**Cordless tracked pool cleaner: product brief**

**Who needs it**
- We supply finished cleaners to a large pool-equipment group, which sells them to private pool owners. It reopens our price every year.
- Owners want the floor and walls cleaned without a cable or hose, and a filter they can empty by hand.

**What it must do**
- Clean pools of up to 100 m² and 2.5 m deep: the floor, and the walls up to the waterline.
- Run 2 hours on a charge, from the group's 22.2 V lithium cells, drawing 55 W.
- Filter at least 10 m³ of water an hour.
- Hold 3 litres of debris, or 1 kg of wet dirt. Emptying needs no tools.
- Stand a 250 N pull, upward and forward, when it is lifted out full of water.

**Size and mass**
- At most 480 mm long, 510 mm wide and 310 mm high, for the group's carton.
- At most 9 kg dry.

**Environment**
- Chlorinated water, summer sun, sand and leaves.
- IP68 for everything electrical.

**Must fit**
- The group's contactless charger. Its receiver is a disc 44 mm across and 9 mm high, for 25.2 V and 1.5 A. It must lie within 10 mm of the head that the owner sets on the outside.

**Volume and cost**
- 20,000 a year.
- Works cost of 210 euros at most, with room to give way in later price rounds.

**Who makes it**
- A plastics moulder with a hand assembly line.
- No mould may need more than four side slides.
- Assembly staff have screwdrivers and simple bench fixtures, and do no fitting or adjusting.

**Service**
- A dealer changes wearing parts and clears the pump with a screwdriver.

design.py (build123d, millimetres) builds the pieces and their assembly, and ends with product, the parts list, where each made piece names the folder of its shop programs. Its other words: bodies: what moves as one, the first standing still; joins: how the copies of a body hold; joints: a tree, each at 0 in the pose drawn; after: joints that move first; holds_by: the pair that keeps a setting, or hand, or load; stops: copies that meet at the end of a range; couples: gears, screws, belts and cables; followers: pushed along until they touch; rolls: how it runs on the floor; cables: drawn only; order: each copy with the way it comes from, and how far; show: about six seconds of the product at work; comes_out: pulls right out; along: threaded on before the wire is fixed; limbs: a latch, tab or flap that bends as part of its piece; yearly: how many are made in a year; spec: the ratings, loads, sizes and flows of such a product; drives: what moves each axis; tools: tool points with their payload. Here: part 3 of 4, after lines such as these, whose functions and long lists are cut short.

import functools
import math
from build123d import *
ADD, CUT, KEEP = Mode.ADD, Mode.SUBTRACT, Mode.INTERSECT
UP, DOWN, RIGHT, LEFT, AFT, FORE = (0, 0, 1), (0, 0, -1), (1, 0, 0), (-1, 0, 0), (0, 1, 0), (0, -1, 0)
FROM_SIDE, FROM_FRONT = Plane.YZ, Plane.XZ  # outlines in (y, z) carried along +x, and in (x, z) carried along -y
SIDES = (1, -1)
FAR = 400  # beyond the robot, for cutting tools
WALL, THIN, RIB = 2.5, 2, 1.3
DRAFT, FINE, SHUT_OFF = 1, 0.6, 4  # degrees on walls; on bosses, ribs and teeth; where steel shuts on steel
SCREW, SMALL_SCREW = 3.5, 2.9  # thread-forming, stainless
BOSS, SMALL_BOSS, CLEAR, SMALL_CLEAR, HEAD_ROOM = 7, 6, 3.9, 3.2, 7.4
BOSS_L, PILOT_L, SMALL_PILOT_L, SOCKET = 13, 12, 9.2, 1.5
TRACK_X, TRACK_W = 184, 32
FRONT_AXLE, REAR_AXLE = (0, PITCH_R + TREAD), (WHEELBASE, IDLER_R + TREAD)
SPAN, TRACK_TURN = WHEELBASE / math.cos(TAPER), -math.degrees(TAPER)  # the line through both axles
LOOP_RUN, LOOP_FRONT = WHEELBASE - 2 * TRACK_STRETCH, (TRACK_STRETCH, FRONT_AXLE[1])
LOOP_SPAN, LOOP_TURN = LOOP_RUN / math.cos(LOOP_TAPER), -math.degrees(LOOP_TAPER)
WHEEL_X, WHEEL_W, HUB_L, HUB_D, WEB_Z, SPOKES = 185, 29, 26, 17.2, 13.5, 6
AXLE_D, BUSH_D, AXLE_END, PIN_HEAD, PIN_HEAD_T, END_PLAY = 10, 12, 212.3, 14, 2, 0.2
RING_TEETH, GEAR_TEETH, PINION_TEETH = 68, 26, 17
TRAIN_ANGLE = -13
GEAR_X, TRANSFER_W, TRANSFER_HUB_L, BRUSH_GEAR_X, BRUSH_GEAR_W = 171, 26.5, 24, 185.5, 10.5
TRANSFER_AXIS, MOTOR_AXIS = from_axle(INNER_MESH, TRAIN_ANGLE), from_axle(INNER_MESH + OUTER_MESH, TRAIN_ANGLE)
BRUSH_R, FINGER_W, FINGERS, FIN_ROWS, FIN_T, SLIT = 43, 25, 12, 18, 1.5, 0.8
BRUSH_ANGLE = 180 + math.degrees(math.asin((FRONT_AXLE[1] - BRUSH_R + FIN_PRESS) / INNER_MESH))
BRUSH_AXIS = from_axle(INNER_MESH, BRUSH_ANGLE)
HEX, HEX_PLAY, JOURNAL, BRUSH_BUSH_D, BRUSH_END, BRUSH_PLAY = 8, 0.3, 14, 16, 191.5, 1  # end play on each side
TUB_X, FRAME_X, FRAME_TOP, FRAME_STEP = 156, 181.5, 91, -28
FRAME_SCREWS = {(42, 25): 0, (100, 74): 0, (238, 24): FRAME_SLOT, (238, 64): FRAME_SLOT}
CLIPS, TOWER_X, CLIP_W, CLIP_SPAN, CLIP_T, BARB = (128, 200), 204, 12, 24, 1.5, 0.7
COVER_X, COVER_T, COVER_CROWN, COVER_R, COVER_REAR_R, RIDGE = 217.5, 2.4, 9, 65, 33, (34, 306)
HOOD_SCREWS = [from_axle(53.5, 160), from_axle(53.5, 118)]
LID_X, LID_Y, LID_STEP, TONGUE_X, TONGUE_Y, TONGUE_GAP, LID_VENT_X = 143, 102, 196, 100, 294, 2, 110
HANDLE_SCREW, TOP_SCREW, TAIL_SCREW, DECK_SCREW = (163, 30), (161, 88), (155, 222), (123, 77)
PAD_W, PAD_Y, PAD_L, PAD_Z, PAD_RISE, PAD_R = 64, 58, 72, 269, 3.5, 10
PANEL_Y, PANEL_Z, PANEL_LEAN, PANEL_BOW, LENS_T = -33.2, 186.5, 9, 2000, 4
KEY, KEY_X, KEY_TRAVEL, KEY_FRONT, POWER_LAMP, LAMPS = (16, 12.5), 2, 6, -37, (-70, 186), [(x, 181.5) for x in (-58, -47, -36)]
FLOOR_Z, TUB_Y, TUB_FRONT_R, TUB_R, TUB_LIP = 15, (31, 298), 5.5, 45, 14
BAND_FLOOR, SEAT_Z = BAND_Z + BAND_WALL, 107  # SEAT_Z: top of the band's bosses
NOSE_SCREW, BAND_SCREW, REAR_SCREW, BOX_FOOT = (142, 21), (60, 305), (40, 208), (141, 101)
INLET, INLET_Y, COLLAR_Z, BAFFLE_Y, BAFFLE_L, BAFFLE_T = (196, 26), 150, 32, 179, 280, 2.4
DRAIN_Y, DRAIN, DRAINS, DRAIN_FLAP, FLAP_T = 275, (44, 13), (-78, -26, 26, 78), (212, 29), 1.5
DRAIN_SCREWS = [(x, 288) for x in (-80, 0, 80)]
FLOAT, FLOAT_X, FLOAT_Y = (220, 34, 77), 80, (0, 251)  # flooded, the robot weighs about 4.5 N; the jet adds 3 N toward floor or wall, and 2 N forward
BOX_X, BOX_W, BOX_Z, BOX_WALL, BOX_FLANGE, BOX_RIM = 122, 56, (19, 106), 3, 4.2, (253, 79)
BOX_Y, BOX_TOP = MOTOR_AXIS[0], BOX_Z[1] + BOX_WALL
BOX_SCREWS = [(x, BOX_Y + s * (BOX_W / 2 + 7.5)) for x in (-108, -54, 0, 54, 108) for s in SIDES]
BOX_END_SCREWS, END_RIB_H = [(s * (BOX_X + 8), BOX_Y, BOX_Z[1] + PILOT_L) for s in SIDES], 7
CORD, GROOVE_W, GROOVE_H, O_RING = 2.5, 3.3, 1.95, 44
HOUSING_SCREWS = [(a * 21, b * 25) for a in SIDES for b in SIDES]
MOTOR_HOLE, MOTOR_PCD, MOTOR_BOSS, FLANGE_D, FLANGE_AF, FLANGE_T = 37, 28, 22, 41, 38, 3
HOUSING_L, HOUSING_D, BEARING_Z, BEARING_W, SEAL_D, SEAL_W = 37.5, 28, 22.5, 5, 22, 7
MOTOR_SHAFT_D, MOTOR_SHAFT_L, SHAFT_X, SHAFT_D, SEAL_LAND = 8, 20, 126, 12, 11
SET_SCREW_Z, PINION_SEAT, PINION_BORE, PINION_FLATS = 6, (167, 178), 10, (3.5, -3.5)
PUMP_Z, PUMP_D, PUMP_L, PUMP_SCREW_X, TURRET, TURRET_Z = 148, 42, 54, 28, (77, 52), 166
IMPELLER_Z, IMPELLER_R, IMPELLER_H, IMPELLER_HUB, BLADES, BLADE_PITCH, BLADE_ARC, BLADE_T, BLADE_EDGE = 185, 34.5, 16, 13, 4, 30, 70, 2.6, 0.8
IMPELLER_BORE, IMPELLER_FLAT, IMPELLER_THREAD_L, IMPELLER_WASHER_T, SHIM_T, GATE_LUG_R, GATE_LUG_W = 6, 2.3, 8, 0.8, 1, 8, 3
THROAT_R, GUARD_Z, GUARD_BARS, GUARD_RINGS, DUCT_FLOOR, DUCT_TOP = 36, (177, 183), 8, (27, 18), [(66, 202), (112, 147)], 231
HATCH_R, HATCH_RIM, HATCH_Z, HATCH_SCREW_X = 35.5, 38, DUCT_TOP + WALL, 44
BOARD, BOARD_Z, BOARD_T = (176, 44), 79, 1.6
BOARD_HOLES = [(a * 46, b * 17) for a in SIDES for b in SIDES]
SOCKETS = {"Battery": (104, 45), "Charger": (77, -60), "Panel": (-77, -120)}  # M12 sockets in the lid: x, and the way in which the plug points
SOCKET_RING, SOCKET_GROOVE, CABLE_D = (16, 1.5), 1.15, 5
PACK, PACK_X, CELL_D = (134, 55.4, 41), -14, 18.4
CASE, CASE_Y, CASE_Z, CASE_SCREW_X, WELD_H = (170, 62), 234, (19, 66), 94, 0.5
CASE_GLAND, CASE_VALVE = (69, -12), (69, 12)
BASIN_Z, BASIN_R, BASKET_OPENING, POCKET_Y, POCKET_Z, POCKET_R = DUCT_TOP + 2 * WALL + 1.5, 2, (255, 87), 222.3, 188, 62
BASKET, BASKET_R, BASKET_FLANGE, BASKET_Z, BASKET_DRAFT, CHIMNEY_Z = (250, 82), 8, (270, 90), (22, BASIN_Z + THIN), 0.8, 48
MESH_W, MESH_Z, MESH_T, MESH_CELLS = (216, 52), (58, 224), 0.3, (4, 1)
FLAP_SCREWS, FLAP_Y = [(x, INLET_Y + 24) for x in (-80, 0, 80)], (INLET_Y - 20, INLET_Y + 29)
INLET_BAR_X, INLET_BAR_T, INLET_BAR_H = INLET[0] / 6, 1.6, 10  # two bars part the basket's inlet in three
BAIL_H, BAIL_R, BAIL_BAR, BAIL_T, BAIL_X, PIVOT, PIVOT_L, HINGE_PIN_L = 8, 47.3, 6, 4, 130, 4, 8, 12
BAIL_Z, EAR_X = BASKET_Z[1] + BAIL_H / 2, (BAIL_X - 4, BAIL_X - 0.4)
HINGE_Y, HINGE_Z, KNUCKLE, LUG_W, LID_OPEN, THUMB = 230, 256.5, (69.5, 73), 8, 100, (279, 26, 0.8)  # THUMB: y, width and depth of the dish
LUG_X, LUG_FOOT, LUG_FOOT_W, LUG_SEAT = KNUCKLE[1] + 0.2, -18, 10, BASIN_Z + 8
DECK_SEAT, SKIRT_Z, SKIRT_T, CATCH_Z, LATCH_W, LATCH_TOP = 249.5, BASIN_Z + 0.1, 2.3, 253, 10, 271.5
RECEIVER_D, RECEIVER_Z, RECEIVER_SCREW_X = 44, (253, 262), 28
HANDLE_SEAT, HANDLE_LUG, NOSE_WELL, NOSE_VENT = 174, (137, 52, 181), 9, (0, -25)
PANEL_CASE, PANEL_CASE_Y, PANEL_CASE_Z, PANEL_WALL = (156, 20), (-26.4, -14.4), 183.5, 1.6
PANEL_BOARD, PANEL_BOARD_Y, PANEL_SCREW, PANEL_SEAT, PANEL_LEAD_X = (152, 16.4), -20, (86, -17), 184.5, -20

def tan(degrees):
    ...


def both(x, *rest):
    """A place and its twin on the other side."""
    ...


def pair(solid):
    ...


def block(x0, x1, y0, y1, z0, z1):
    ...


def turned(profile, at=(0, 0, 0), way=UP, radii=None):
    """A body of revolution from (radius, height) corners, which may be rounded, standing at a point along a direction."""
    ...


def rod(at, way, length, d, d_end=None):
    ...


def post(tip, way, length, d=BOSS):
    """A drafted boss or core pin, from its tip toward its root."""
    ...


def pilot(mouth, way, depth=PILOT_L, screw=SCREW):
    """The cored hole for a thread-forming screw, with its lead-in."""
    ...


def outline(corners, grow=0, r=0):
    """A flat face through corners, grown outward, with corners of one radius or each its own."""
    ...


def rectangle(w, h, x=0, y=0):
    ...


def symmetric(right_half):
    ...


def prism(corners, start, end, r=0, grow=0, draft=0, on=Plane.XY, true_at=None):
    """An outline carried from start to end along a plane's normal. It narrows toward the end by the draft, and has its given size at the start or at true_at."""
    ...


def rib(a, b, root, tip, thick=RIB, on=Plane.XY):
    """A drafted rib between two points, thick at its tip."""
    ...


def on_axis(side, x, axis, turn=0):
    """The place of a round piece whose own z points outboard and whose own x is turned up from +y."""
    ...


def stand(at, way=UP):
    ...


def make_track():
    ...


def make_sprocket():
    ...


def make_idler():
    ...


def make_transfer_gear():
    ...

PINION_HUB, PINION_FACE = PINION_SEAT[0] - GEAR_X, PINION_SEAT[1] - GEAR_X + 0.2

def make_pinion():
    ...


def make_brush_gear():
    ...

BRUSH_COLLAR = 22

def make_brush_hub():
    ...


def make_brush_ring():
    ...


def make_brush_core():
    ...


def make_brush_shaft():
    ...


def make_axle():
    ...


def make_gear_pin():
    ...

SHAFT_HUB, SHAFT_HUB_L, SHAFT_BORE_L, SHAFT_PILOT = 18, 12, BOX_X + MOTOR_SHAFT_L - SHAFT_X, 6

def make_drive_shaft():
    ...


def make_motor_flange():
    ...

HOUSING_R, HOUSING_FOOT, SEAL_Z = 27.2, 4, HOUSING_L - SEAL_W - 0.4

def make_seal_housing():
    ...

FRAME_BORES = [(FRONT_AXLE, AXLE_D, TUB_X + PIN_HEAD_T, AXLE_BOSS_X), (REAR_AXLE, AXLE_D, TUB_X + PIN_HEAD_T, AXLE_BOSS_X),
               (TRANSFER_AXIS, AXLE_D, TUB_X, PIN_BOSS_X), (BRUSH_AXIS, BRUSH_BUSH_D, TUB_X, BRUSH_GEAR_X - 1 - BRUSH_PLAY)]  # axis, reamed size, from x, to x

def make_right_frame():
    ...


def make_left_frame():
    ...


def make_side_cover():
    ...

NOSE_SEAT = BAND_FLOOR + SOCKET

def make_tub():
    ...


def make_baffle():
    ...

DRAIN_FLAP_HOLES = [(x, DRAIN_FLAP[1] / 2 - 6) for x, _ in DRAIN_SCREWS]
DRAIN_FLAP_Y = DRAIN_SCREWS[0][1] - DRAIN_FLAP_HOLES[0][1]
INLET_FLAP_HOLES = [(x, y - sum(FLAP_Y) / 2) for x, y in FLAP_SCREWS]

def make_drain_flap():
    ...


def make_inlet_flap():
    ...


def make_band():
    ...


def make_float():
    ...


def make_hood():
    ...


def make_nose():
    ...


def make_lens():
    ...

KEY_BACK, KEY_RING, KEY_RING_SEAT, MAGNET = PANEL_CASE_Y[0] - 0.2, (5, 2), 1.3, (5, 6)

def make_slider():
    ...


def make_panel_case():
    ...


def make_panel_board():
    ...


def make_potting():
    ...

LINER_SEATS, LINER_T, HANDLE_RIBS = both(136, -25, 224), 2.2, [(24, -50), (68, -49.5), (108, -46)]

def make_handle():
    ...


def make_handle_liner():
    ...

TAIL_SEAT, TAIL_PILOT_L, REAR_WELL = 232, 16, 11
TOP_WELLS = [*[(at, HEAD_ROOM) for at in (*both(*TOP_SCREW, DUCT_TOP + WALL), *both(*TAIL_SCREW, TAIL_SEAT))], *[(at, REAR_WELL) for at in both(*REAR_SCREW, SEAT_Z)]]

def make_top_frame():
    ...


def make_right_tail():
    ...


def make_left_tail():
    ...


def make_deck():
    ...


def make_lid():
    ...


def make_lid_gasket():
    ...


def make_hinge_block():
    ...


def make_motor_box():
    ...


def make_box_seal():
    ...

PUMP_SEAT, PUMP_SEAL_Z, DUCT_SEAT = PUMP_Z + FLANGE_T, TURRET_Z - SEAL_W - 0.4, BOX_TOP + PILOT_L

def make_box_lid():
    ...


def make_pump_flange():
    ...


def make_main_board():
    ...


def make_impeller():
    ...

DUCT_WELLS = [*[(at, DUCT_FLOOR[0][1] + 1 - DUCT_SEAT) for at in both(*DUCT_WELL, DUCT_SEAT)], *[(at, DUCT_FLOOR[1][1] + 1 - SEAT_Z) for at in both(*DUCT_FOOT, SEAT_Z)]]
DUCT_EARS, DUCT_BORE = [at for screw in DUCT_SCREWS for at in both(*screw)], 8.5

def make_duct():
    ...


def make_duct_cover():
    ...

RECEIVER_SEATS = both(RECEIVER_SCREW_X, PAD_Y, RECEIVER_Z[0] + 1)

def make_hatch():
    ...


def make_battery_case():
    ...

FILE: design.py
def make_battery_lid():
    top, lean = CASE_Z[1], 30
    with BuildPart() as lid:  # drawn as it stands on its ridge before the ultrasonic weld melts this
        with BuildSketch(Plane.XY.offset(top)):
            RectangleRounded(*CASE, 5)
            SlotCenterToCenter(2 * CASE_SCREW_X, 12)
            with Locations(*both(CASE_SCREW_X, 0)):
                Circle(CLEAR / 2, mode=CUT)
            with Locations(CASE_GLAND, CASE_VALVE):
                Circle(6.1, mode=CUT)  # M12 gland and relief valve
        extrude(amount=WALL)
        with BuildSketch(Plane.XY.offset(top)):
            add(outline(rectangle(*CASE), -WALL - 0.1, 5))
            add(outline(rectangle(*CASE), -WALL - 1.5, 5), mode=CUT)
        extrude(amount=WALL, dir=DOWN)
        add(prism(rectangle(*CASE), top, top - WELD_H, 5, 0.1 - WALL / 2, lean, true_at=top - WELD_H) - prism(rectangle(*CASE), top, top - WELD_H, 5, -0.1 - WALL / 2, -lean, true_at=top - WELD_H))  # energy director
        add([rib((PACK_X + x, -20), (PACK_X + x, 20), top + 1, CASE_Z[0] + WALL + PACK[2] + WELD_H) for x in (-45, 0, 45)])
    return lid.part


# ---- Filter basket

def basket_body(inset=0, past=0):
    return prism(rectangle(*BASKET, 0, INLET_Y), BASKET_Z[1] + past, BASKET_Z[0] + inset, BASKET_R, -inset, BASKET_DRAFT, true_at=BASKET_Z[1])


def chimney(grow, top):
    return prism(rectangle(*INLET, 0, INLET_Y), BASKET_Z[0] + (1 if grow >= THIN else -1), top, 6, WALL + 0.4 + grow, DRAFT, true_at=BASKET_Z[0] + 1)


def mesh_planes():
    """(0 for a long wall or 1 for a short one, the plane of its inner face at the window's middle, with z outward)."""
    z = sum(MESH_Z) / 2
    inward = THIN + (BASKET_Z[1] - z) * tan(BASKET_DRAFT)
    return [(kind, Plane(Vector(0, INLET_Y, z) + Vector(out) * (BASKET[1 - kind] / 2 - inward), Vector(UP).cross(Vector(out)), Vector(out) - Vector(UP) * tan(BASKET_DRAFT)))
            for kind, out in ((0, FORE), (0, AFT), (1, RIGHT), (1, LEFT))]


MESH_H, MESH_R = MESH_Z[1] - MESH_Z[0], 4


def make_basket():
    top, (inner, outer), reach = BASKET_Z[1], EAR_X, BASKET_OPENING[1] / 2 - 0.4
    with BuildPart() as basket:  # it hangs by its flange, which shuts the opening in the top frame
        add([basket_body(), prism(rectangle(*BASKET_FLANGE, 0, INLET_Y), top - THIN, top, BASKET_R)])
        gusset = [(INLET_Y + y, z) for y, z in symmetric([(BASKET[1] / 2 - 1, top - 11), (reach, top - 5), (reach, top - 1)])]
        add([prism(gusset, x - 2, x + 2, on=FROM_SIDE) & rib((x, 0), (x, FAR), top - 1, top - 11) for x in (-108, 0, 108)])  # they centre it there
        add(basket_body(THIN, 1), mode=CUT)
        ear = prism([(INLET_Y - 10, top - 1), (INLET_Y + 10, top - 1), (INLET_Y + 4, BAIL_Z + 5), (INLET_Y - 4, BAIL_Z + 5)], inner - 1, outer + 1, (0, 0, 3, 3), on=FROM_SIDE)
        ear &= prism(rectangle(outer - inner, 30, (inner + outer) / 2, INLET_Y), top - 1, BAIL_Z + 6, draft=FINE)
        add([chimney(THIN, CHIMNEY_Z), *pair(ear), *[post((*at, CHIMNEY_Z), DOWN, CHIMNEY_Z - BASKET_Z[0] - 1, SMALL_BOSS) for at in FLAP_SCREWS]])
        add([chimney(0, CHIMNEY_Z + 1), *[prism(rectangle(MESH_W[kind], MESH_H), -1, THIN + 1, MESH_R, on=plane) for kind, plane in mesh_planes()],
             *pair(rod((inner - 1, INLET_Y, BAIL_Z), RIGHT, 6, PIVOT - 0.09)), *[pilot((*at, CHIMNEY_Z), DOWN, 22, SMALL_SCREW) for at in FLAP_SCREWS]], mode=CUT)
        span = INLET[1] / 2 + WALL + THIN / 2  # the bars carry the shut flap under a basketful of water, and tie the inlet's walls together
        add(pair(rib((INLET_BAR_X, INLET_Y - span), (INLET_BAR_X, INLET_Y + span), CHIMNEY_Z, CHIMNEY_Z - INLET_BAR_H, INLET_BAR_T)))
    return basket.part


MESH_BACK, MESH_CLIP_W, MESH_CLIP_Z = -1, 8, THIN + 0.1
MESH_RIB_T, MESH_RIB_H = 1.6, 10  # ribs inside the upright bars keep a clogged panel flat in its window


def mesh_clips(kind):
    """(x, 1 at the top or -1 at the bottom) of the barbs that hold a frame in its window."""
    cells = MESH_CELLS[kind]
    return [(MESH_W[kind] * ((k + 0.5) / cells - 0.5), s) for k in range(cells) for s in SIDES]


def mesh_size(kind):
    return MESH_W[kind] - 4, MESH_H - 4


def mesh_frame(kind):
    wide, cells, edge = MESH_W[kind], MESH_CELLS[kind], MESH_H / 2
    with BuildPart() as frame:
        with BuildSketch():
            RectangleRounded(wide + 4, MESH_H + 4, MESH_R + 2)
            with Locations(*[(x, s * (edge + 1.8)) for x, s in mesh_clips(kind)]):
                Rectangle(MESH_CLIP_W + 2, 4, mode=CUT)
        extrude(amount=MESH_BACK)
        with BuildSketch():
            RectangleRounded(wide - 0.4, MESH_H - 0.4, MESH_R)
        extrude(amount=THIN)
        barb = [(edge - 2, THIN), (edge - 0.2, THIN), (edge - 0.2, MESH_CLIP_Z), (edge + BARB, MESH_CLIP_Z), (edge + BARB, THIN + 0.7), (edge - 0.4, THIN + 2.2), (edge - 2, THIN + 2.2)]
        add([prism([(s * y, z) for y, z in barb], x - MESH_CLIP_W / 2, x + MESH_CLIP_W / 2, on=FROM_SIDE) for x, s in mesh_clips(kind)])
        with BuildSketch():
            with GridLocations((wide - 6) / cells, (MESH_H - 6) / 3, cells, 3):
                RectangleRounded((wide - 6) / cells - 2.5, (MESH_H - 6) / 3 - 2.5, 2)
        extrude(amount=5, both=True, mode=CUT)
        end, crest = edge + 1.5, MESH_BACK - MESH_RIB_H  # the ribs run out on the flange at 45 degrees
        side_view = prism(symmetric([(end, 0), (end, MESH_BACK), (end - MESH_RIB_H, crest)]), -wide, wide, on=FROM_SIDE)
        for x in [(wide - 6) * (k / cells - 0.5) for k in range(1, cells)]:
            add(rib((x, -end), (x, end), 0, crest, MESH_RIB_T) & side_view)
        with BuildSketch(Plane.XY.offset(MESH_BACK)):  # moulded onto the mesh
            RectangleRounded(*mesh_size(kind), MESH_R)
        extrude(amount=MESH_T, mode=CUT)
    return frame.part


def mesh(kind):
    with BuildPart() as cloth:  # woven polyester with 150 micron openings, drawn as a plain sheet
        with BuildSketch():
            RectangleRounded(*mesh_size(kind), MESH_R)
        extrude(amount=MESH_T)
    return cloth.part


def make_long_mesh_frame():
    return mesh_frame(0)


def make_short_mesh_frame():
    return mesh_frame(1)


def make_long_mesh():
    return mesh(0)


def make_short_mesh():
    return mesh(1)


def make_bail():
    corner = LID_STEP - INLET_Y - 0.4  # its corners lie in front of the top frame's step
    outer = symmetric([(BAIL_X + BAIL_T, -6), (BAIL_X + BAIL_T, corner), (TONGUE_X, corner), (TONGUE_X - 20, BAIL_R)])
    inner = [(-BAIL_X, -20), (BAIL_X, -20), (BAIL_X, BAIL_R - BAIL_BAR), (-BAIL_X, BAIL_R - BAIL_BAR)]
    with BuildPart() as bail:  # own x is the pivot; it lies folded toward +y
        add([prism(outer, 0, s * BAIL_H / 2, (0, 5, 0, 0, 0, 0, 5, 0), 0, FINE) for s in SIDES])
        add([prism(inner, 0, s * BAIL_H / 2, (0, 0, 2, 2), 0, -FINE) for s in SIDES], mode=CUT)
        add(prism([(-BAIL_H / 2, -BAIL_H / 2), (FAR, -BAIL_H / 2), (FAR, BAIL_H / 2), (-BAIL_H / 2, BAIL_H / 2)], -FAR, FAR, (BAIL_H / 2 - 0.02, 0, 0, BAIL_H / 2 - 0.02), on=FROM_SIDE), mode=KEEP)
        add(pair(rod((BAIL_X - 1, 0, 0), RIGHT, BAIL_T + 2, PIVOT + 0.2, PIVOT + 0.33)), mode=CUT)
    return bail.part


# ---- Bought parts, to their catalogue sizes

def pan_screw(d, length, head_d, head_h, point):
    with BuildPart() as screw:
        with BuildSketch(Plane.XZ):
            with BuildLine():
                Polyline((head_d / 2, head_h * 0.5), (head_d / 2, 0), (d / 2, 0), (d / 2, point - length), (d * (0.1 if point > 1 else 0.38), -length), (0, -length), (0, head_h), (head_d * 0.3, head_h))
                RadiusArc((head_d * 0.3, head_h), (head_d / 2, head_h * 0.5), head_h * 0.7)
            make_face()
        revolve(axis=Axis.Z)
        with BuildSketch(Plane.XY.offset(head_h)):
            Rectangle(d, d / 5)
            Rectangle(d / 5, d)
        extrude(amount=-head_h * 0.6, mode=CUT)
    return screw.part


def make_screw():
    return pan_screw(SCREW, 13, 6.6, 2.9, 2.8)


def make_small_screw():
    return pan_screw(SMALL_SCREW, 9.5, 5.5, 2.4, 2.3)


def make_motor_screw():
    return pan_screw(3, 8, 5.6, 2.4, 0.4)


def make_shaft_screw():
    return pan_screw(4, 8, 8, 3.1, 0.5)


def ring(bore, outside, height):
    with BuildPart() as part:
        with BuildSketch():
            Circle(outside / 2)
            Circle(bore / 2, mode=CUT)
        extrude(amount=height)
    return part.part


def make_washer():
    return ring(4.3, 12, 1)


def make_bearing_inner():
    return ring(SHAFT_D, 14.9, BEARING_W)


def make_bearing_outer():
    return ring(15, 21, BEARING_W)


def make_set_screw():
    with BuildPart() as screw:
        add(turned([(0, -5), (1.5, -5), (2, -4.5), (2, 0), (0, 0)]))
        with BuildSketch():
            Rectangle(5, 0.6)  # a slot, for a screwdriver
        extrude(amount=-1.3, mode=CUT)
    return screw.part


def hex_nut(thread, across, height):
    with BuildPart() as nut:
        with BuildSketch():
            RegularPolygon(across / 2, 6, major_radius=False)
            Circle(thread / 2, mode=CUT)
        extrude(amount=height)
    return nut.part


def make_impeller_washer():
    return ring(3.2, 9, IMPELLER_WASHER_T)


def make_impeller_shim():
    return ring(IMPELLER_BORE + 0.05, 12, SHIM_T)


def dowel(d, length):
    with BuildPart() as pin:
        Cylinder(d / 2, length, align=(Align.CENTER, Align.CENTER, Align.MIN))
        chamfer(pin.edges().filter_by(GeomType.CIRCLE), 0.2 if d == MAGNET[0] else 0.4)
    return pin.part


def make_pivot_pin():
    return dowel(PIVOT, PIVOT_L)  # its three grooves are left off


def make_hinge_pin():
    return dowel(PIVOT, HINGE_PIN_L)  # its three grooves are left off


def make_magnet():
    return dowel(*MAGNET)


def o_ring(bore, cord):
    with BuildPart() as seal:
        Torus((bore + cord) / 2, cord / 2)
    return seal.part


def make_housing_o_ring():
    return o_ring(O_RING, CORD)


def make_slider_o_ring():
    return o_ring(*KEY_RING)


def flanged_bush(bore, outside, length, flange):
    r, tip = bore / 2, 1 - length
    with BuildPart() as bush:
        with BuildSketch(Plane.XZ):
            Polygon((r, tip), (outside / 2 - 0.45, tip), (outside / 2, tip + 0.8), (outside / 2, 0), (flange / 2, 0), (flange / 2, 1), (r + 0.3, 1), (r, 0.7), align=None)
        revolve(axis=Axis.Z)
    return bush.part


def make_wheel_bush():
    return flanged_bush(AXLE_D, BUSH_D, 10, 18)


def make_brush_bush():
    return flanged_bush(JOURNAL, BRUSH_BUSH_D, 12, BRUSH_COLLAR)


def shaft_seal(d):
    """Two lips with grease between them; the open side, with the stainless spring, faces the water at +z."""
    r, room = d / 2, (SEAL_D - d) / 2
    case = [(0.93, 0), (1, 0.1), (1, 0.9), (0.93, 1), (0.76, 1), (0.72, 0.95), (0.72, 0.28)]
    lip = [(0.3, 0.28), (0.25, 0.42), (0.3, 0.56), (0.3, 0.76), (0.36, 0.8), (0.36, 0.88), (0.3, 0.95), (0.23, 0.95), (0, 0.72), (0.18, 0.3), (0.17, 0.2), (0, 0.06), (0.03, 0), (0.2, 0.06), (0.24, 0)]
    with BuildPart() as seal:
        with BuildSketch(Plane.XZ):
            Polygon(*[(r + a * room, b * SEAL_W) for a, b in case], *[(r + a * SEAL_W, b * SEAL_W) for a, b in lip], align=None)
            with Locations((r + 0.34 * SEAL_W, 0.66 * SEAL_W)):
                Circle(0.07 * SEAL_W)
        revolve(axis=Axis.Z)
    return seal.part


def make_drive_seal():
    return shaft_seal(SEAL_LAND)


def make_pump_seal():
    return shaft_seal(MOTOR_SHAFT_D)


GEARBOX_L, CAN_L, ENCODER_L, MOTOR_THREAD_L = 39.5, 57, 14, 7
GEAR_MOTOR_L = GEARBOX_L + CAN_L + ENCODER_L + 4.5
MOTOR_BOLTS = [(MOTOR_PCD / 2 * math.cos(turn), MOTOR_PCD / 2 * math.sin(turn)) for turn in (math.pi / 4 + k * math.pi / 2 for k in range(4))]


def motor_face(d, length):
    """A motor's front: centring boss, shaft bore and four M3 holes; it runs down from z = 0."""
    with BuildPart() as body:
        Cylinder(d / 2, length, align=(Align.CENTER, Align.CENTER, Align.MAX))
        chamfer(body.edges().filter_by(GeomType.CIRCLE), 0.4)
        Cylinder(MOTOR_BOSS / 2, 2.5, align=(Align.CENTER, Align.CENTER, Align.MIN))
        with Locations(*MOTOR_BOLTS):
            Cylinder(1.5, 2 * MOTOR_THREAD_L, mode=CUT)
        Cylinder(4.1, 2 * MOTOR_THREAD_L, mode=CUT)
    return body.part


def make_gearbox():
    return motor_face(36, GEARBOX_L)


def make_drive_motor():
    end = -GEARBOX_L - CAN_L
    with BuildPart() as motor:
        add([rod((0, 0, -GEARBOX_L), DOWN, CAN_L, 35.8), rod((0, 0, end), DOWN, ENCODER_L, 32)])  # can and encoder cap
        with Locations((0, 0, end - ENCODER_L - 2)):
            Box(15, 5, 5)  # six-way plug
    return motor.part


def make_motor_shaft():
    r = MOTOR_SHAFT_D / 2
    with BuildPart() as shaft:
        add(turned([(0, -MOTOR_THREAD_L), (r, -MOTOR_THREAD_L), (r, MOTOR_SHAFT_L - 0.4), (r - 0.4, MOTOR_SHAFT_L), (0, MOTOR_SHAFT_L)]))
        add(block(r - 1, r, -r, r, 5, MOTOR_SHAFT_L), mode=CUT)
    return shaft.part


def make_pump_stator():
    with BuildPart() as stator:
        add(motor_face(PUMP_D, PUMP_L))
        with Locations(Rot(0, 0, 45) * Pos(PUMP_D / 2 + 1, 0, 6 - PUMP_L)):
            Box(6, 12, 7)  # lead outlet
        add(rod((0, 0, -MOTOR_THREAD_L - 2), DOWN, PUMP_L - 17, 22), mode=CUT)
        Cylinder(4.1, 2 * PUMP_L - 6, mode=CUT)
    return stator.part


# Its maker supplies the long stainless shaft to order: a shoulder with a lead-in for the seal, then a seat with a flat, and M3 in its end
PUMP_SHAFT = (IMPELLER_Z - SHIM_T - PUMP_Z, IMPELLER_Z + IMPELLER_H - 0.1 - PUMP_Z)

def make_pump_rotor():
    (shoulder, end), r, seat = PUMP_SHAFT, MOTOR_SHAFT_D / 2, IMPELLER_BORE / 2
    with BuildPart() as rotor:
        add([turned([(0, 3.2 - PUMP_L), (r, 3.2 - PUMP_L), (r, shoulder - 1.5), (r - 0.4, shoulder), (seat, shoulder), (seat, end - 0.3), (seat - 0.3, end), (0, end)]),
             rod((0, 0, -MOTOR_THREAD_L - 2.2), DOWN, PUMP_L - 17.4, 21)])
        add([block(IMPELLER_FLAT, r, -r, r, shoulder + SHIM_T / 2, end + 1), rod((0, 0, end), DOWN, IMPELLER_THREAD_L, 3)], mode=CUT)
    return rotor.part


def make_battery_pack():
    wide, deep, high = PACK
    with BuildPart() as pack:  # twelve 18650 cells in shrink film, two bundles end to end, the protection board on top
        with BuildSketch(FROM_SIDE):
            with Locations((0, CELL_D)):
                with GridLocations((deep - CELL_D) / 2, CELL_D, 3, 2):
                    Circle(CELL_D / 2)
                Rectangle(deep - CELL_D / 2, CELL_D * 1.5)
            with Locations((0, high - 5)):
                Rectangle(deep - 14, 10)
        extrude(amount=wide / 2, both=True)
    return pack.part


def make_receiver():
    high = RECEIVER_Z[1] - RECEIVER_Z[0]
    with BuildPart() as receiver:  # coil, magnet and charger, potted
        Cylinder(RECEIVER_D / 2, high, align=(Align.CENTER, Align.CENTER, Align.MIN))
        with BuildSketch(Plane.XY.offset(1)):
            SlotCenterToCenter(2 * RECEIVER_SCREW_X, 9)
            with Locations(*both(RECEIVER_SCREW_X, 0)):
                Circle(SMALL_CLEAR / 2, mode=CUT)
        extrude(amount=THIN)
    return receiver.part


GLAND_H, GLAND_THREAD = 21, 8


def make_gland():
    with BuildPart() as gland:  # M12 x 1.5, with its sealing ring and dome nut
        add([turned([(0, -GLAND_THREAD), (6, -GLAND_THREAD), (6, 0), (7.4, 0), (7.4, 1), (6.2, 1), (6.2, 9), (7.4, 9), (7.4, 17), (5, GLAND_H), (0, GLAND_H)]), Pos(0, 0, 1) * hex_nut(12, 15, 4), Pos(0, 0, 8) * hex_nut(12, 15, 7)])
        Cylinder(CABLE_D / 2 + 0.1, 3 * GLAND_H, mode=CUT)
    return gland.part


def make_gland_nut():
    return hex_nut(12, 17, 4)


def make_relief_valve():
    with BuildPart() as valve:  # M12 x 1.5, with its sealing ring and cap
        add([turned([(0, -GLAND_THREAD), (6, -GLAND_THREAD), (6, 0), (8, 0), (8, 1), (6.2, 1), (6.2, 5), (7.5, 5), (7.5, 9), (6.5, 10), (0, 10)]), Pos(0, 0, 1) * hex_nut(12, 17, 4)])
        add(rod((0, 0, -GLAND_THREAD), UP, GLAND_THREAD + 4, 7), mode=CUT)
    return valve.part


def coding_key(foot, grow=0):
    return prism(rectangle(2, 2, 3.5), foot, foot + 3.5, grow=grow)


def m12_socket(contacts):
    """Its O-ring lies in a groove under the flange."""
    with BuildPart() as socket:
        add(turned([(0, -15), (8, -15), (8, SOCKET_GROOVE), (9.9, SOCKET_GROOVE), (9.9, 0), (11, 0), (11, 4), (6, 4), (6, -5), (0, -5)]))
        add(coding_key(-8, 0.05), mode=CUT)
        with BuildSketch(Plane.XY.offset(-15)):
            Circle(0.5)
            with PolarLocations(2.75, contacts - 1, 45):
                Circle(0.5)
        extrude(amount=-4)
    return socket.part


def make_socket():
    return m12_socket(5)


def make_panel_socket():
    return m12_socket(8)


def make_socket_o_ring():
    return o_ring(*SOCKET_RING)


def make_socket_nut():
    return hex_nut(16, 19, 3)


PLUG_BEND, PLUG_ARM = 26, 29


def make_plug():
    with BuildPart() as plug:  # M12, angled
        add([rod((0, 0, 9), UP, PLUG_BEND + 0.5, 18), turned([(0, 0), (8, 0), (8, PLUG_ARM - 8), (5, PLUG_ARM), (0, PLUG_ARM)], (0, 0, PLUG_BEND), RIGHT), rod((0, 0, 0), UP, 9, 9.8), coding_key(-3)])
        add(rod((0, 0, 9), UP, 6, 18) - rod((0, 0, 9), UP, 6, 9.8), mode=CUT)
    return plug.part


def make_plug_ring():
    with BuildPart() as nut:
        add(turned([(5, 0), (6, 0), (6, 8.5), (10, 8.5), (10, 14.9), (5, 14.9)]))
    return nut.part


# ---- Where the copies stand

SIDE_NAMES = {1: "right", -1: "left"}
SPROCKET_TURN = 180 + TRACK_TURN


def in_ring_gear(angle):
    """How far a gear that lies at this angle in the ring gear is turned, tooth in gap."""
    return angle + (SPROCKET_TURN - angle) * RING_TEETH / GEAR_TEETH


TRANSFER_TURN, BRUSH_TURN = in_ring_gear(TRAIN_ANGLE), in_ring_gear(BRUSH_ANGLE) - 360 / GEAR_TEETH
PINION_TURN = TRAIN_ANGLE + 180 + (180 - (TRANSFER_TURN - TRAIN_ANGLE) * GEAR_TEETH) / PINION_TEETH
AXLES = [(s, axis) for axis in (FRONT_AXLE, REAR_AXLE) for s in SIDES]
MOTORS, PUMP = [on_axis(s, BOX_X, MOTOR_AXIS) for s in SIDES], Pos(0, BOX_Y, PUMP_Z)
SHAFTS = [on_axis(s, BOX_X, MOTOR_AXIS, PINION_TURN) for s in SIDES]
CASE_TOP, HUB_TOP = CASE_Z[1] + WALL, IMPELLER_Z + IMPELLER_H
SOCKET_SEATS = {name: Pos(x, BOX_Y, BOX_TOP) * Rot(0, 0, turn) for name, (x, turn) in SOCKETS.items()}
PLUGS = {name: seat * Pos(0, 0, -4.5) for name, seat in SOCKET_SEATS.items()}
FLOAT_SEATS = [at for y in FLOAT_Y for at in both(FLOAT_X, y, SEAT_Z)]


def outboard(side, x, at, way=1):
    return stand((side * x, *at), (side * way, 0, 0))


def heads(places, lift=0, way=UP):
    """Screws whose heads lie so far from their seats."""
    return [stand(Vector(at) + Vector(way) * lift, way) for at in places]


def side_heads(name, x, places):
    return {f"{SIDE_NAMES[s]} {name}": [outboard(s, x, at) for at in places] for s in SIDES}


SCREWS = {
    **side_heads("housing", BOX_X + BOSS_L + WALL, [(BOX_Y + y, MOTOR_AXIS[1] + z) for y, z in HOUSING_SCREWS]),
    **side_heads("frame", TUB_X + BOSS_L + WALL, FRAME_SCREWS),
    **side_heads("hood", FRAME_X, HOOD_SCREWS),
    "pump": heads(both(PUMP_SCREW_X, BOX_Y, PUMP_Z), way=DOWN),
    "box lid": heads([(*at, BOX_TOP) for at in BOX_SCREWS]) + heads(BOX_END_SCREWS, WALL),
    "motor unit": heads(both(*BOX_FOOT, BOX_Z[1])),
    "battery": heads(both(CASE_SCREW_X, CASE_Y, CASE_Z[1]), WALL),
    "band": heads(both(*BAND_SCREW, BAND_FLOOR)),
    "floats": heads(FLOAT_SEATS, 1),
    "nose": heads(both(*NOSE_SCREW, NOSE_SEAT), WALL),
    "duct": heads([at for at, _ in DUCT_WELLS], WALL),
    "duct cover": heads([(*at, DUCT_TOP) for at in DUCT_EARS], WALL),
    "liner": heads(LINER_SEATS, WALL, DOWN),
    "handle": heads([*both(*HANDLE_SCREW, HANDLE_SEAT), *both(*HANDLE_LUG)], WALL),
    "top frame": heads([at for at, _ in TOP_WELLS if abs(at[0]) != TAIL_SCREW[0]], WALL),
    "tails": heads(both(*TAIL_SCREW, TAIL_SEAT), WALL),
    "deck": heads(both(*DECK_SCREW, DECK_SEAT), WALL)}
SMALL_SCREWS = {
    "board": heads([(x, BOX_Y + y, BOARD_Z) for x, y in BOARD_HOLES], way=DOWN),
    "drain flap": heads([(*at, FLOOR_Z) for at in DRAIN_SCREWS], FLAP_T, DOWN),
    "panel": heads(both(*PANEL_SCREW, PANEL_SEAT), THIN, DOWN),
    "receiver": heads(RECEIVER_SEATS, THIN),
    "hatch": heads(both(HATCH_SCREW_X, BOX_Y, HATCH_Z), THIN),
    "inlet flap": heads([(*at, CHIMNEY_Z) for at in FLAP_SCREWS], FLAP_T)}
MOTOR_SCREWS = {name: [face * Pos(*at, FLANGE_T) for at in MOTOR_BOLTS] for name, face in zip(("right", "left", "pump"), (*MOTORS, PUMP))}
MOTOR_SCREWS["impeller"] = heads([(0, BOX_Y, HUB_TOP)], IMPELLER_WASHER_T)
SHAFT_ENDS = {**side_heads("axles", AXLE_END, (FRONT_AXLE, REAR_AXLE)), **side_heads("pinion", GEAR_X + PINION_FACE, [MOTOR_AXIS]), **side_heads("brush", BRUSH_END, [BRUSH_AXIS])}
WASHERS = {**SHAFT_ENDS, "floats": heads(FLOAT_SEATS)}


def all_of(groups):
    return [place for places in groups.values() for place in places]


if __name__ == "__main__":
    track, sprocket, idler, side_cover, wheel_bush, axle = make_track(), make_sprocket(), make_idler(), make_side_cover(), make_wheel_bush(), make_axle()
    transfer_gear, gear_pin, pinion, drive_shaft, set_screw = make_transfer_gear(), make_gear_pin(), make_pinion(), make_drive_shaft(), make_set_screw()
    gearbox, drive_motor, motor_shaft, motor_flange, seal_housing = make_gearbox(), make_drive_motor(), make_motor_shaft(), make_motor_flange(), make_seal_housing()
    bearing_inner, bearing_outer, drive_seal, housing_o_ring = make_bearing_inner(), make_bearing_outer(), make_drive_seal(), make_housing_o_ring()
    socket, socket_o_ring, socket_nut, plug, plug_ring = make_socket(), make_socket_o_ring(), make_socket_nut(), make_plug(), make_plug_ring()
    brush_ring, brush_bush, gland_nut, foam, hinge_block, pivot_pin = make_brush_ring(), make_brush_bush(), make_gland_nut(), make_float(), make_hinge_block(), make_pivot_pin()
    long_frame, short_frame, long_mesh, short_mesh, hinge_pin = make_long_mesh_frame(), make_short_mesh_frame(), make_long_mesh(), make_short_mesh(), make_hinge_pin()
    screw, small_screw, motor_screw, shaft_screw, washer = make_screw(), make_small_screw(), make_motor_screw(), make_shaft_screw(), make_washer()
    assembly = Compound(children=[
        Location() * make_tub(),  # Tub-1
        Pos(0, BAFFLE_Y, FLOOR_Z + WALL) * make_baffle(),  # Baffle-1
        Pos(0, DRAIN_FLAP_Y, FLOOR_Z - FLAP_T) * make_drain_flap(),  # Drain flap-1
        Location() * make_right_frame(),  # Right frame-1
        Location() * make_left_frame(),  # Left frame-1
        Location() * make_hood(),  # Hood-1
        Location() * make_band(),  # Band-1
        Location() * make_nose(),  # Nose-1
        Location() * make_handle(),  # Handle-1
        Location() * make_handle_liner(),  # Handle liner-1
        Location() * make_top_frame(),  # Top frame-1
        Location() * make_right_tail(),  # Right tail-1
        Location() * make_left_tail(),  # Left tail-1
        Location() * make_deck(),  # Deck-1
        Location() * make_lid(),  # Lid-1
        Pos(0, INLET_Y, BASKET_Z[1]) * make_lid_gasket(),  # Lid gasket-1
        *[on_axis(1, x, (HINGE_Y, HINGE_Z)) * hinge_block for x in (LUG_X, -LUG_X - LUG_W)],  # Hinge block
        *[outboard(s, LUG_X + LUG_W - HINGE_PIN_L, (HINGE_Y, HINGE_Z)) * hinge_pin for s in SIDES],  # Hinge pin
        *[outboard(s, BAIL_X + BAIL_T - PIVOT_L, (INLET_Y, BAIL_Z)) * pivot_pin for s in SIDES],  # Pivot pin
        *[Pos(0, y, BAND_FLOOR) * foam for y in FLOAT_Y],  # Float
        *[on_axis(s, TRACK_X, LOOP_FRONT, LOOP_TURN) * track for s in SIDES],  # Track
        *[on_axis(s, COVER_X, FRONT_AXLE, TRACK_TURN) * side_cover for s in SIDES],  # Side cover
        *[on_axis(s, WHEEL_X, FRONT_AXLE, SPROCKET_TURN) * sprocket for s in SIDES],  # Sprocket
        *[on_axis(s, WHEEL_X, REAR_AXLE, TRACK_TURN) * idler for s in SIDES],  # Idler
        *[outboard(s, x, axis, way) * wheel_bush for s, axis in AXLES for x, way in ((WHEEL_X, -1), (WHEEL_X + HUB_L, 1))],  # Wheel bush
        *[outboard(s, TUB_X + PIN_HEAD_T, axis) * axle for s, axis in AXLES],  # Axle
        *[on_axis(s, GEAR_X, TRANSFER_AXIS, TRANSFER_TURN) * transfer_gear for s in SIDES],  # Transfer gear
        *[outboard(s, GEAR_X + TRANSFER_HUB_L + END_PLAY, TRANSFER_AXIS, -1) * gear_pin for s in SIDES],  # Gear pin
        *[on_axis(s, GEAR_X, MOTOR_AXIS, PINION_TURN) * pinion for s in SIDES],  # Pinion
        on_axis(1, 0, BRUSH_AXIS, BRUSH_TURN) * make_brush_shaft(),  # Brush shaft-1
        on_axis(1, 0, BRUSH_AXIS, BRUSH_TURN) * make_brush_core(),  # Brush core-1
        *[on_axis(1, (k - FINGERS / 2) * FINGER_W, BRUSH_AXIS, BRUSH_TURN) * brush_ring for k in range(FINGERS)],  # Brush ring
        on_axis(1, BRUSH_GEAR_X, BRUSH_AXIS, BRUSH_TURN) * make_brush_gear(),  # Brush gear-1
        on_axis(-1, BRUSH_GEAR_X, BRUSH_AXIS, BRUSH_TURN) * make_brush_hub(),  # Brush hub-1
        *[outboard(s, FRAME_BORES[-1][-1], BRUSH_AXIS) * brush_bush for s in SIDES],  # Brush bush
        Location() * make_motor_box(),  # Motor box-1
        Pos(0, 0, BOX_Z[1] - GROOVE_H / 2) * make_box_seal(),  # Box seal-1
        Location() * make_box_lid(),  # Box lid-1
        *[face * gearbox for face in MOTORS],  # Gearbox
        *[face * drive_motor for face in MOTORS],  # Drive motor
        *[face * motor_shaft for face in SHAFTS],  # Motor shaft
        *[face * motor_flange for face in MOTORS],  # Motor flange
        *[face * seal_housing for face in MOTORS],  # Seal housing
        *[face * Pos(0, 0, GROOVE_H / 2) * housing_o_ring for face in MOTORS],  # Housing O-ring
        *[face * Pos(0, 0, SHAFT_X - BOX_X) * drive_shaft for face in SHAFTS],  # Drive shaft
        *[face * Pos(SHAFT_HUB / 2 - 1, 0, SHAFT_X - BOX_X + SET_SCREW_Z) * Rot(0, 90, 0) * set_screw for face in SHAFTS],  # Set screw
        *[face * Pos(0, 0, BEARING_Z) * bearing_inner for face in MOTORS],  # Bearing inner ring
        *[face * Pos(0, 0, BEARING_Z) * bearing_outer for face in MOTORS],  # Bearing outer ring
        *[face * Pos(0, 0, SEAL_Z) * drive_seal for face in MOTORS],  # Drive seal
        PUMP * make_pump_stator(),  # Pump stator-1
        PUMP * make_pump_rotor(),  # Pump rotor-1
        PUMP * make_pump_flange(),  # Pump flange-1
        Pos(0, BOX_Y, PUMP_SEAL_Z) * make_pump_seal(),  # Pump seal-1
        Pos(0, BOX_Y, IMPELLER_Z) * make_impeller(),  # Impeller-1
        Pos(0, BOX_Y, IMPELLER_Z - SHIM_T) * make_impeller_shim(),  # Impeller shim-1
        Pos(0, BOX_Y, HUB_TOP) * make_impeller_washer(),  # Impeller washer-1
        Location() * make_duct(),  # Duct-1
        Location() * make_duct_cover(),  # Duct cover-1
        Location() * make_hatch(),  # Hatch-1
        Pos(0, BOX_Y, BOARD_Z) * make_main_board(),  # Main board-1
        SOCKET_SEATS["Battery"] * socket,  # Battery socket-1
        SOCKET_SEATS["Charger"] * socket,  # Charger socket-1
        SOCKET_SEATS["Panel"] * make_panel_socket(),  # Panel socket-1
        *[seat * Pos(0, 0, SOCKET_GROOVE / 2) * socket_o_ring for seat in SOCKET_SEATS.values()],  # Socket O-ring
        *[seat * Pos(0, 0, -BOX_WALL - 3) * socket_nut for seat in SOCKET_SEATS.values()],  # Socket nut
        PLUGS["Battery"] * plug,  # Battery plug-1
        PLUGS["Battery"] * plug_ring,  # Battery plug ring-1
        PLUGS["Charger"] * plug,  # Charger plug-1
        PLUGS["Charger"] * plug_ring,  # Charger plug ring-1
        PLUGS["Panel"] * plug,  # Panel plug-1
        PLUGS["Panel"] * plug_ring,  # Panel plug ring-1
        Pos(0, CASE_Y, CASE_TOP) * Pos(CASE_GLAND) * make_gland(),  # Gland-1
        Pos(0, CASE_Y, CASE_TOP) * Pos(CASE_VALVE) * make_relief_valve(),  # Relief valve-1
        *[Pos(x, CASE_Y + y, CASE_Z[1] - 4) * gland_nut for x, y in (CASE_GLAND, CASE_VALVE)],  # Gland nut
        Pos(0, CASE_Y) * make_battery_case(),  # Battery case-1
        Pos(0, CASE_Y) * make_battery_lid(),  # Battery lid-1
        Pos(PACK_X, CASE_Y, CASE_Z[0] + WALL) * make_battery_pack(),  # Battery pack-1
        Pos(0, PAD_Y, RECEIVER_Z[0]) * make_receiver(),  # Charging receiver-1
        Location() * make_lens(),  # Lens-1
        Location() * make_slider(),  # Slider-1
        stand((KEY_X, KEY_BACK - 0.2, PANEL_Z), FORE) * make_magnet(),  # Magnet-1
        stand((KEY_X, (KEY_BACK - KEY_RING_SEAT + PANEL_CASE_Y[0]) / 2, PANEL_Z), FORE) * make_slider_o_ring(),  # Slider O-ring-1
        Location() * make_panel_case(),  # Panel case-1
        Pos(0, PANEL_BOARD_Y, PANEL_CASE_Z) * FROM_FRONT.location * make_panel_board(),  # Panel board-1
        Location() * make_potting(),  # Potting-1
        Location() * make_basket(),  # Basket-1
        Pos(0, INLET_Y, BAIL_Z) * make_bail(),  # Bail-1
        Pos(0, sum(FLAP_Y) / 2, CHIMNEY_Z) * make_inlet_flap(),  # Inlet flap-1
        *[plane.location * long_frame for kind, plane in mesh_planes() if kind == 0],  # Long mesh frame
        *[plane.location * short_frame for kind, plane in mesh_planes() if kind == 1],  # Short mesh frame
        *[plane.offset(MESH_BACK).location * long_mesh for kind, plane in mesh_planes() if kind == 0],  # Long mesh
        *[plane.offset(MESH_BACK).location * short_mesh for kind, plane in mesh_planes() if kind == 1],  # Short mesh
        *[place * screw for place in all_of(SCREWS)],  # Screw
        *[place * small_screw for place in all_of(SMALL_SCREWS)],  # Small screw
        *[place * motor_screw for place in all_of(MOTOR_SCREWS)],  # Motor screw
        *[place * Pos(0, 0, 1) * shaft_screw for place in all_of(SHAFT_ENDS)],  # Shaft screw
        *[place * washer for place in all_of(WASHERS)],  # Washer
    ])


# ---- The product

GREY, LIGHT_GREY, PALE, DARK, LIME = "#8b959d plastic", "#a3afb8 plastic", "#c3ced6 plastic", "#3a3f44 plastic", "#b4f022 plastic"
WHITE, STEEL, RUBBER = "white plastic", "stainless steel", "black rubber"
MADE = {
    ("ASA", GREY): ["Right frame", "Left frame", "Hood", "Band", "Nose", "Side cover"], ("ASA", LIGHT_GREY): ["Top frame", "Deck", "Lid"], ("ASA", LIME): ["Right tail", "Left tail", "Slider"],
    ("PP-GF30", LIGHT_GREY): ["Handle", "Handle liner"], ("PP-GF30", DARK): ["Impeller", "Bail"], ("ABS", GREY): ["Tub"], ("ABS", DARK): ["Duct", "Duct cover", "Hatch", "Brush core"], ("ABS V0", DARK): ["Battery case", "Battery lid"],
    ("PC-ABS", DARK): ["Motor box", "Box lid"], ("PBT-GF30", DARK): ["Seal housing", "Motor flange", "Pump flange"], ("acetal (POM)", WHITE): ["Transfer gear", "Brush gear", "Brush hub"],
    ("acetal (POM)", PALE): ["Sprocket", "Idler", "Pinion", "Hinge block"], ("TPU", PALE): ["Track"], ("TPE", PALE): ["Brush ring"], ("TPE", DARK): ["Baffle"],
    ("PC", PALE): ["Lens"], ("PC", "clear"): ["Panel case"], ("PP", PALE): ["Basket", "Long mesh frame", "Short mesh frame"], ("fabric", "white fabric"): ["Long mesh", "Short mesh"],
    ("silicone", "red rubber"): ["Box seal"], ("silicone", "grey rubber"): ["Lid gasket"], ("rubber EPDM", RUBBER): ["Inlet flap", "Drain flap"], ("foam", "white foam"): ["Float"],
    ("stainless steel 316", STEEL): ["Axle", "Gear pin", "Drive shaft", "Brush shaft"], ("FR4", "green plastic"): ["Main board", "Panel board"]}
GEAR_MOTOR, PUMP_MOTOR = "planetary gear motor 36 mm, 24 V, 110 rpm, 1.5 N m, encoder", "brushless motor 42 mm, 24 V, 35 W, 2800 rpm, Hall sensors"
M12_KINDS = {"Battery": "A, 5 poles, 60 V, 4 A", "Charger": "B, 5 poles, 60 V, 4 A", "Panel": "A, 8 poles, 30 V, 2 A"}  # no plug fits another's socket
LIP_SEAL = "rotary shaft seal {} x 22 x 7, type AS, two lips, greased, FKM, stainless spring"
M12_GLAND = "nylon gland M12 x 1.5 for 4 to 6 mm cable, IP68"


def bought(name, material, finish, grams, *threads):
    return {"bought": name, "material": material, "finish": finish, "grams": grams, **({"threads": list(threads)} if threads else {})}


def thread(male, d, pitch, start, end, at=(0, 0)):
    return {"male": male, "d": d, "pitch": pitch, "from": [*at, start], "to": [*at, end]}


def stainless(name):
    return {"bought": name, "material": "stainless steel 316", "finish": STEEL}


def m12_pair(lead, kind):
    socket, plug = f"circular connector M12 {kind}, panel, front mount, nylon, IP68", f"overmoulded angled plug M12 {kind}, on the {lead.lower()} lead, IP68"
    return {f"{lead} socket": bought(socket, "PA6", "black plastic", 7, thread(True, 16, 1.5, 0, -15), thread(False, 12, 1, 4, -5)),
            f"{lead} plug": bought(plug, "PA6", "black plastic", 16), f"{lead} plug ring": bought(plug, "PA6", "black plastic", 2, thread(True, 12, 1, 0, 8.5))}


FACE_THREADS = [thread(False, 3, 0.5, 0, -MOTOR_THREAD_L, at) for at in MOTOR_BOLTS]
BOUGHT = {
    # Shaft screws, set screws and motor screws come with a locking patch, which their standard names leave out
    "Screw": stainless("TAPPING 3.5x13"), "Small screw": stainless("TAPPING 2.9x9.5"), "Motor screw": stainless("ISO7045 M3x8"), "Shaft screw": stainless("ISO7045 M4x8"),
    "Washer": stainless("ISO7093 M4"), "Impeller washer": stainless("ISO7093 M3"), "Set screw": bought("ISO4766 M4x5", "stainless steel 316", STEEL, 0.5, thread(True, 4, 0.7, 0, -5)),
    "Impeller shim": bought("shim ring DIN 988, 6 x 12 x 1", "stainless steel 316", STEEL, 0.7), "Socket O-ring": {"bought": "ORING 16x1.5", "material": "rubber EPDM"},
    "Pivot pin": bought("half-length grooved pin ISO 8745, 4 x 8", "stainless steel 316", STEEL, 0.8), "Hinge pin": bought("half-length grooved pin ISO 8745, 4 x 12", "stainless steel 316", STEEL, 1.2),
    "Bearing inner ring": {"bought": "BEARING 6801"}, "Bearing outer ring": {"bought": "BEARING 6801"}, "Magnet": {"bought": "MAGNET 5x6"},
    "Housing O-ring": {"bought": "ORING 44x2.5", "material": "rubber EPDM"}, "Slider O-ring": {"bought": "ORING 5x2", "material": "rubber EPDM"},  # the slider's is 50 Shore A
    "Wheel bush": bought("flanged plain bush 10 x 12 x 10, flange 18, plastic", "acetal (POM)", DARK, 0.71), "Brush bush": bought("flanged plain bush 14 x 16 x 12, flange 22, polyethylene", "HDPE", DARK, 0.8),
    "Drive seal": bought(LIP_SEAL.format(SEAL_LAND), "rubber FKM", RUBBER, 4.8), "Pump seal": bought(LIP_SEAL.format(MOTOR_SHAFT_D), "rubber FKM", RUBBER, 5.4),
    "Gearbox": bought(GEAR_MOTOR, "steel", "zinc steel", 182, *FACE_THREADS), "Drive motor": bought(GEAR_MOTOR, "steel", "zinc steel", 227), "Motor shaft": bought(GEAR_MOTOR, "steel", STEEL, 11),
    "Pump stator": bought(PUMP_MOTOR, "steel", "black paint", 270, *FACE_THREADS), "Pump rotor": bought(PUMP_MOTOR, "stainless steel 316", STEEL, 120, thread(False, 3, 0.5, PUMP_SHAFT[1], PUMP_SHAFT[1] - IMPELLER_THREAD_L)),
    "Battery pack": bought("lithium-ion pack 6S2P 18650, 22.2 V, 6.8 Ah, with protection board and thermistor", "lithium cells", "blue plastic", 620),
    "Charging receiver": bought("inductive charging receiver 25.2 V, 1.5 A, potted", "epoxy", "black plastic", 38),
    **{name: part for lead, kind in M12_KINDS.items() for name, part in m12_pair(lead, kind).items()}, "Socket nut": bought("lock nut M16 x 1.5, nylon", "PA6", "black plastic", 0.5, thread(False, 16, 1.5, 0, 3)),
    "Relief valve": bought("pressure relief valve M12 x 1.5, opens outward at 0.3 bar, nylon, IP68", "PA6", "black plastic", 3, thread(True, 12, 1.5, 0, -GLAND_THREAD)),
    "Gland": bought(M12_GLAND, "PA6", "black plastic", 4, thread(True, 12, 1.5, 0, -GLAND_THREAD)), "Gland nut": bought("lock nut M12 x 1.5, nylon", "PA6", "black plastic", 0.7, thread(False, 12, 1.5, 0, 4)),
    "Potting": bought("polyurethane potting resin", "resin", "black plastic", 16)}


def named(piece, *numbers):
    return [f"{piece}-{n}" for n in numbers]


def numbered(piece, groups, group):
    """The names of one group's copies."""
    before = sum(len(places) for places in list(groups.values())[:list(groups).index(group)])
    return named(piece, *range(before + 1, before + len(groups[group]) + 1))


def put(copies, way=UP, travel=40):
    return {"put": [copies] if isinstance(copies, str) else copies, "from": list(way), "travel": travel}


def first(*copies):
    return {"put": list(copies)}


def group(name, *steps):
    return {"group": name, "steps": list(steps)}


def screws(name, way=UP, travel=20):
    return put(numbered("Screw", SCREWS, name) if name in SCREWS else numbered("Small screw", SMALL_SCREWS, name), way, travel)


def shaft_end(name):
    return [numbered("Washer", WASHERS, name), numbered("Shaft screw", SHAFT_ENDS, name)]


def hinge(name, at, axis=RIGHT, on="frame", **more):
    return {"name": name, "type": "hinge", "on": on, "moves": name, "at": list(at), "axis": list(axis), **more}


def cable(d, *points):
    return {"d": d, "finish": RUBBER, "through": [["frame", list(at), list(way)] for at, way in points]}


TRACK_SIDES = [(n, s, SIDE_NAMES[s], (s, 0, 0), (-s, 0, 0)) for n, s in enumerate(SIDES, 1)]  # copy number, sign, name, outboard, inboard
WHEELS = [(f"{piece}-{n}", f"{side} {piece.lower()}", named("Wheel bush", 4 * k + 2 * n - 1, 4 * k + 2 * n), out, back) for k, piece in enumerate(("Sprocket", "Idler")) for n, _, side, out, back in TRACK_SIDES]
RINGS = named("Brush ring", *range(1, FINGERS + 1))
PANELS = [(f"{size} mesh frame-{n}", f"{size} mesh-{n}", plane.z_dir) for (size, n), (_, plane) in zip([(size, n) for size in ("Long", "Short") for n in (1, 2)], mesh_planes())]
VOLTS, TRACK_RATIO = 22.2, RING_TEETH / PINION_TEETH
TRACK_TORQUE = 1.5 * TRACK_RATIO * 0.9  # the drivers' current limit holds the gear motors to their rating
LATCH_ROOT, INLET_FLAP_ROOT, DRAIN_FLAP_ROOT = 269, INLET_FLAP_HOLES[0][1] - 5, DRAIN_FLAP_HOLES[0][1] - 4
PLUGS_Z, GLAND_AT = BOARD_Z + BOARD_T + 3, (CASE_GLAND[0], CASE_Y + CASE_GLAND[1])


def plug_end(lead):
    """Where a lead leaves its plug, and which way."""
    return (PLUGS[lead] * Pos(PLUG_ARM, 0, PLUG_BEND)).position, Vector(RIGHT).rotate(Axis.Z, SOCKETS[lead][1])


def plug_in(lead, *path):
    return {"put": [f"{lead} plug-1", f"{lead} plug ring-1"], "path": [[0, 0, 15], *path]}


def drive_groups(n, s, side, out, back):
    return [group(f"{side} shaft", first(f"Drive shaft-{n}"), put([f"Bearing inner ring-{n}", f"Bearing outer ring-{n}"], out)),
            group(f"{side} motor", first(f"Gearbox-{n}", f"Drive motor-{n}", f"Motor shaft-{n}"), put(f"Motor flange-{n}", out), put(numbered("Motor screw", MOTOR_SCREWS, side), out),
                  put(f"@{side} shaft", out), put(f"Set screw-{n}", (0, math.cos(math.radians(PINION_TURN)), math.sin(math.radians(PINION_TURN))), 20)),
            group(f"{side} housing", first(f"Seal housing-{n}"), put(f"Drive seal-{n}", out), put(f"Housing O-ring-{n}", back)),
            group(f"{side} frame", first(f"{side.title()} frame-1"), put(named("Axle", n, n + 2), back, 70), put(f"Brush bush-{n}", out), put(f"Transfer gear-{n}", out, 50), put(f"Gear pin-{n}", out, 60))]


def track_steps(n, s, side, out, back):
    return [screws(f"{side} hood", out), put(f"Pinion-{n}", out), *[put(copies, out) for end in ("pinion", "brush") for copies in shaft_end(f"{side} {end}")],
            put(f"@{side} sprocket", out), put(f"@{side} idler", out), *[put(copies, out) for copies in shaft_end(f"{side} axles")],
            {"put": [f"Track-{n}"], "in_place": "wound"},  # the endless track is stretched over the wheels
            put(f"Side cover-{n}", out)]


ORDER = [
    *[step for side in TRACK_SIDES for step in drive_groups(*side)],
    *[group(body, first(wheel), put(bushes[0], back), put(bushes[1], out)) for wheel, body, bushes, out, back in WHEELS],
    group("pump", first("Pump stator-1", "Pump rotor-1"), put("Pump flange-1", UP, 80), put(numbered("Motor screw", MOTOR_SCREWS, "pump"))),
    *[group(f"{lead} socket", first(f"{lead} socket-1"), put(f"Socket O-ring-{n}", DOWN)) for n, lead in enumerate(SOCKETS, 1)],
    group("box lid", first("Box lid-1"), put("Pump seal-1"), put("@pump", DOWN, 140), screws("pump", DOWN, 80),
          *[put(f"@{lead} socket") for lead in SOCKETS], put(named("Socket nut", 1, 2, 3), DOWN), put("Main board-1", DOWN), screws("board", DOWN)),
    group("motor unit", first("Motor box-1"), *[step for _, _, side, out, _ in TRACK_SIDES for step in (put(f"@{side} motor", out, 140), put(f"@{side} housing", out, 70), screws(f"{side} housing", out))],
          put("Box seal-1"), put("@box lid"), screws("box lid")),
    group("battery lid", first("Battery lid-1"), put(["Gland-1", "Relief valve-1"]), put(named("Gland nut", 1, 2), DOWN)),
    group("battery", first("Battery case-1"), put("Battery pack-1", UP, 60), put("@battery lid")),
    group("brush", first("Brush shaft-1"), put("Brush core-1", RIGHT, 360), *[{"put": [copy], "in_place": "wound"} for copy in RINGS]),
    group("panel", first("Panel case-1"), put("Panel board-1", AFT), {"put": ["Potting-1"], "in_place": "poured"}),
    group("slider", first("Slider-1"), put("Magnet-1", AFT), put("Slider O-ring-1", AFT)),
    group("nose", first("Nose-1"), *[{"put": [copy], "path": [[0, back, 0], [0, 0, -80]]} for copy, back in (("Lens-1", 5), ("@slider", 10), ("@panel", 2))], screws("panel", DOWN, 60)),
    group("handle", first("Handle-1"), put("Handle liner-1", DOWN, 100), screws("liner", DOWN)),
    *[group(f"{side} hinge", first(f"Hinge block-{n}"), put(f"Hinge pin-{n}", back)) for n, _, side, _, back in TRACK_SIDES],
    group("lid", first("Lid-1"), put("Lid gasket-1", DOWN), *[put(f"@{side} hinge", out) for _, _, side, out, _ in TRACK_SIDES]),
    group("hatch", first("Hatch-1"), put("Charging receiver-1"), screws("receiver")),
    *[group(frame, first(cloth), put(frame, way, 10)) for frame, cloth, way in PANELS],
    group("basket", first("Basket-1"), put("Inlet flap-1", UP, 210), screws("inlet flap", UP, 210), *[{"put": [f"@{frame}"], "path": [list(way * -8), [0, 0, 200]]} for frame, _, way in PANELS[::-1]],
          put("Bail-1"), *[put(f"Pivot pin-{n}", out) for n, _, _, out, _ in TRACK_SIDES]),
    first("Tub-1"), put("Baffle-1", UP, 100), put("Drain flap-1", DOWN), screws("drain flap", DOWN),
    put("@motor unit", UP, 90), screws("motor unit"), put("@battery", UP, 90), screws("battery"),
    put("@right frame", RIGHT), screws("right frame", RIGHT), put("Brush gear-1", RIGHT), put("@brush", LEFT, 60), put("@left frame", LEFT, 50), screws("left frame", LEFT), put("Brush hub-1", LEFT),
    put("Hood-1", (0, -1, 1), 100), *[step for side in TRACK_SIDES for step in track_steps(*side)],
    put("Band-1", UP, 130), screws("band"), plug_in("Battery"), put(named("Float", 1, 2), UP, 100), put(numbered("Washer", WASHERS, "floats"), UP, 80), screws("floats", UP, 80),
    put("Duct-1", UP, 140), screws("duct", UP, 140), put("Duct cover-1"), screws("duct cover"),
    put("Impeller shim-1", UP, 60), put("Impeller-1", UP, 60), put("Impeller washer-1"), put(numbered("Motor screw", MOTOR_SCREWS, "impeller")), put("@hatch"), screws("hatch"),
    *[plug_in(lead, [s * 14, -18, 0], [s * 26, -4, 0], [0, 0, 130]) for lead, s in (("Charger", 1), ("Panel", -1))], put("@nose", UP, 160), screws("nose", UP, 110),
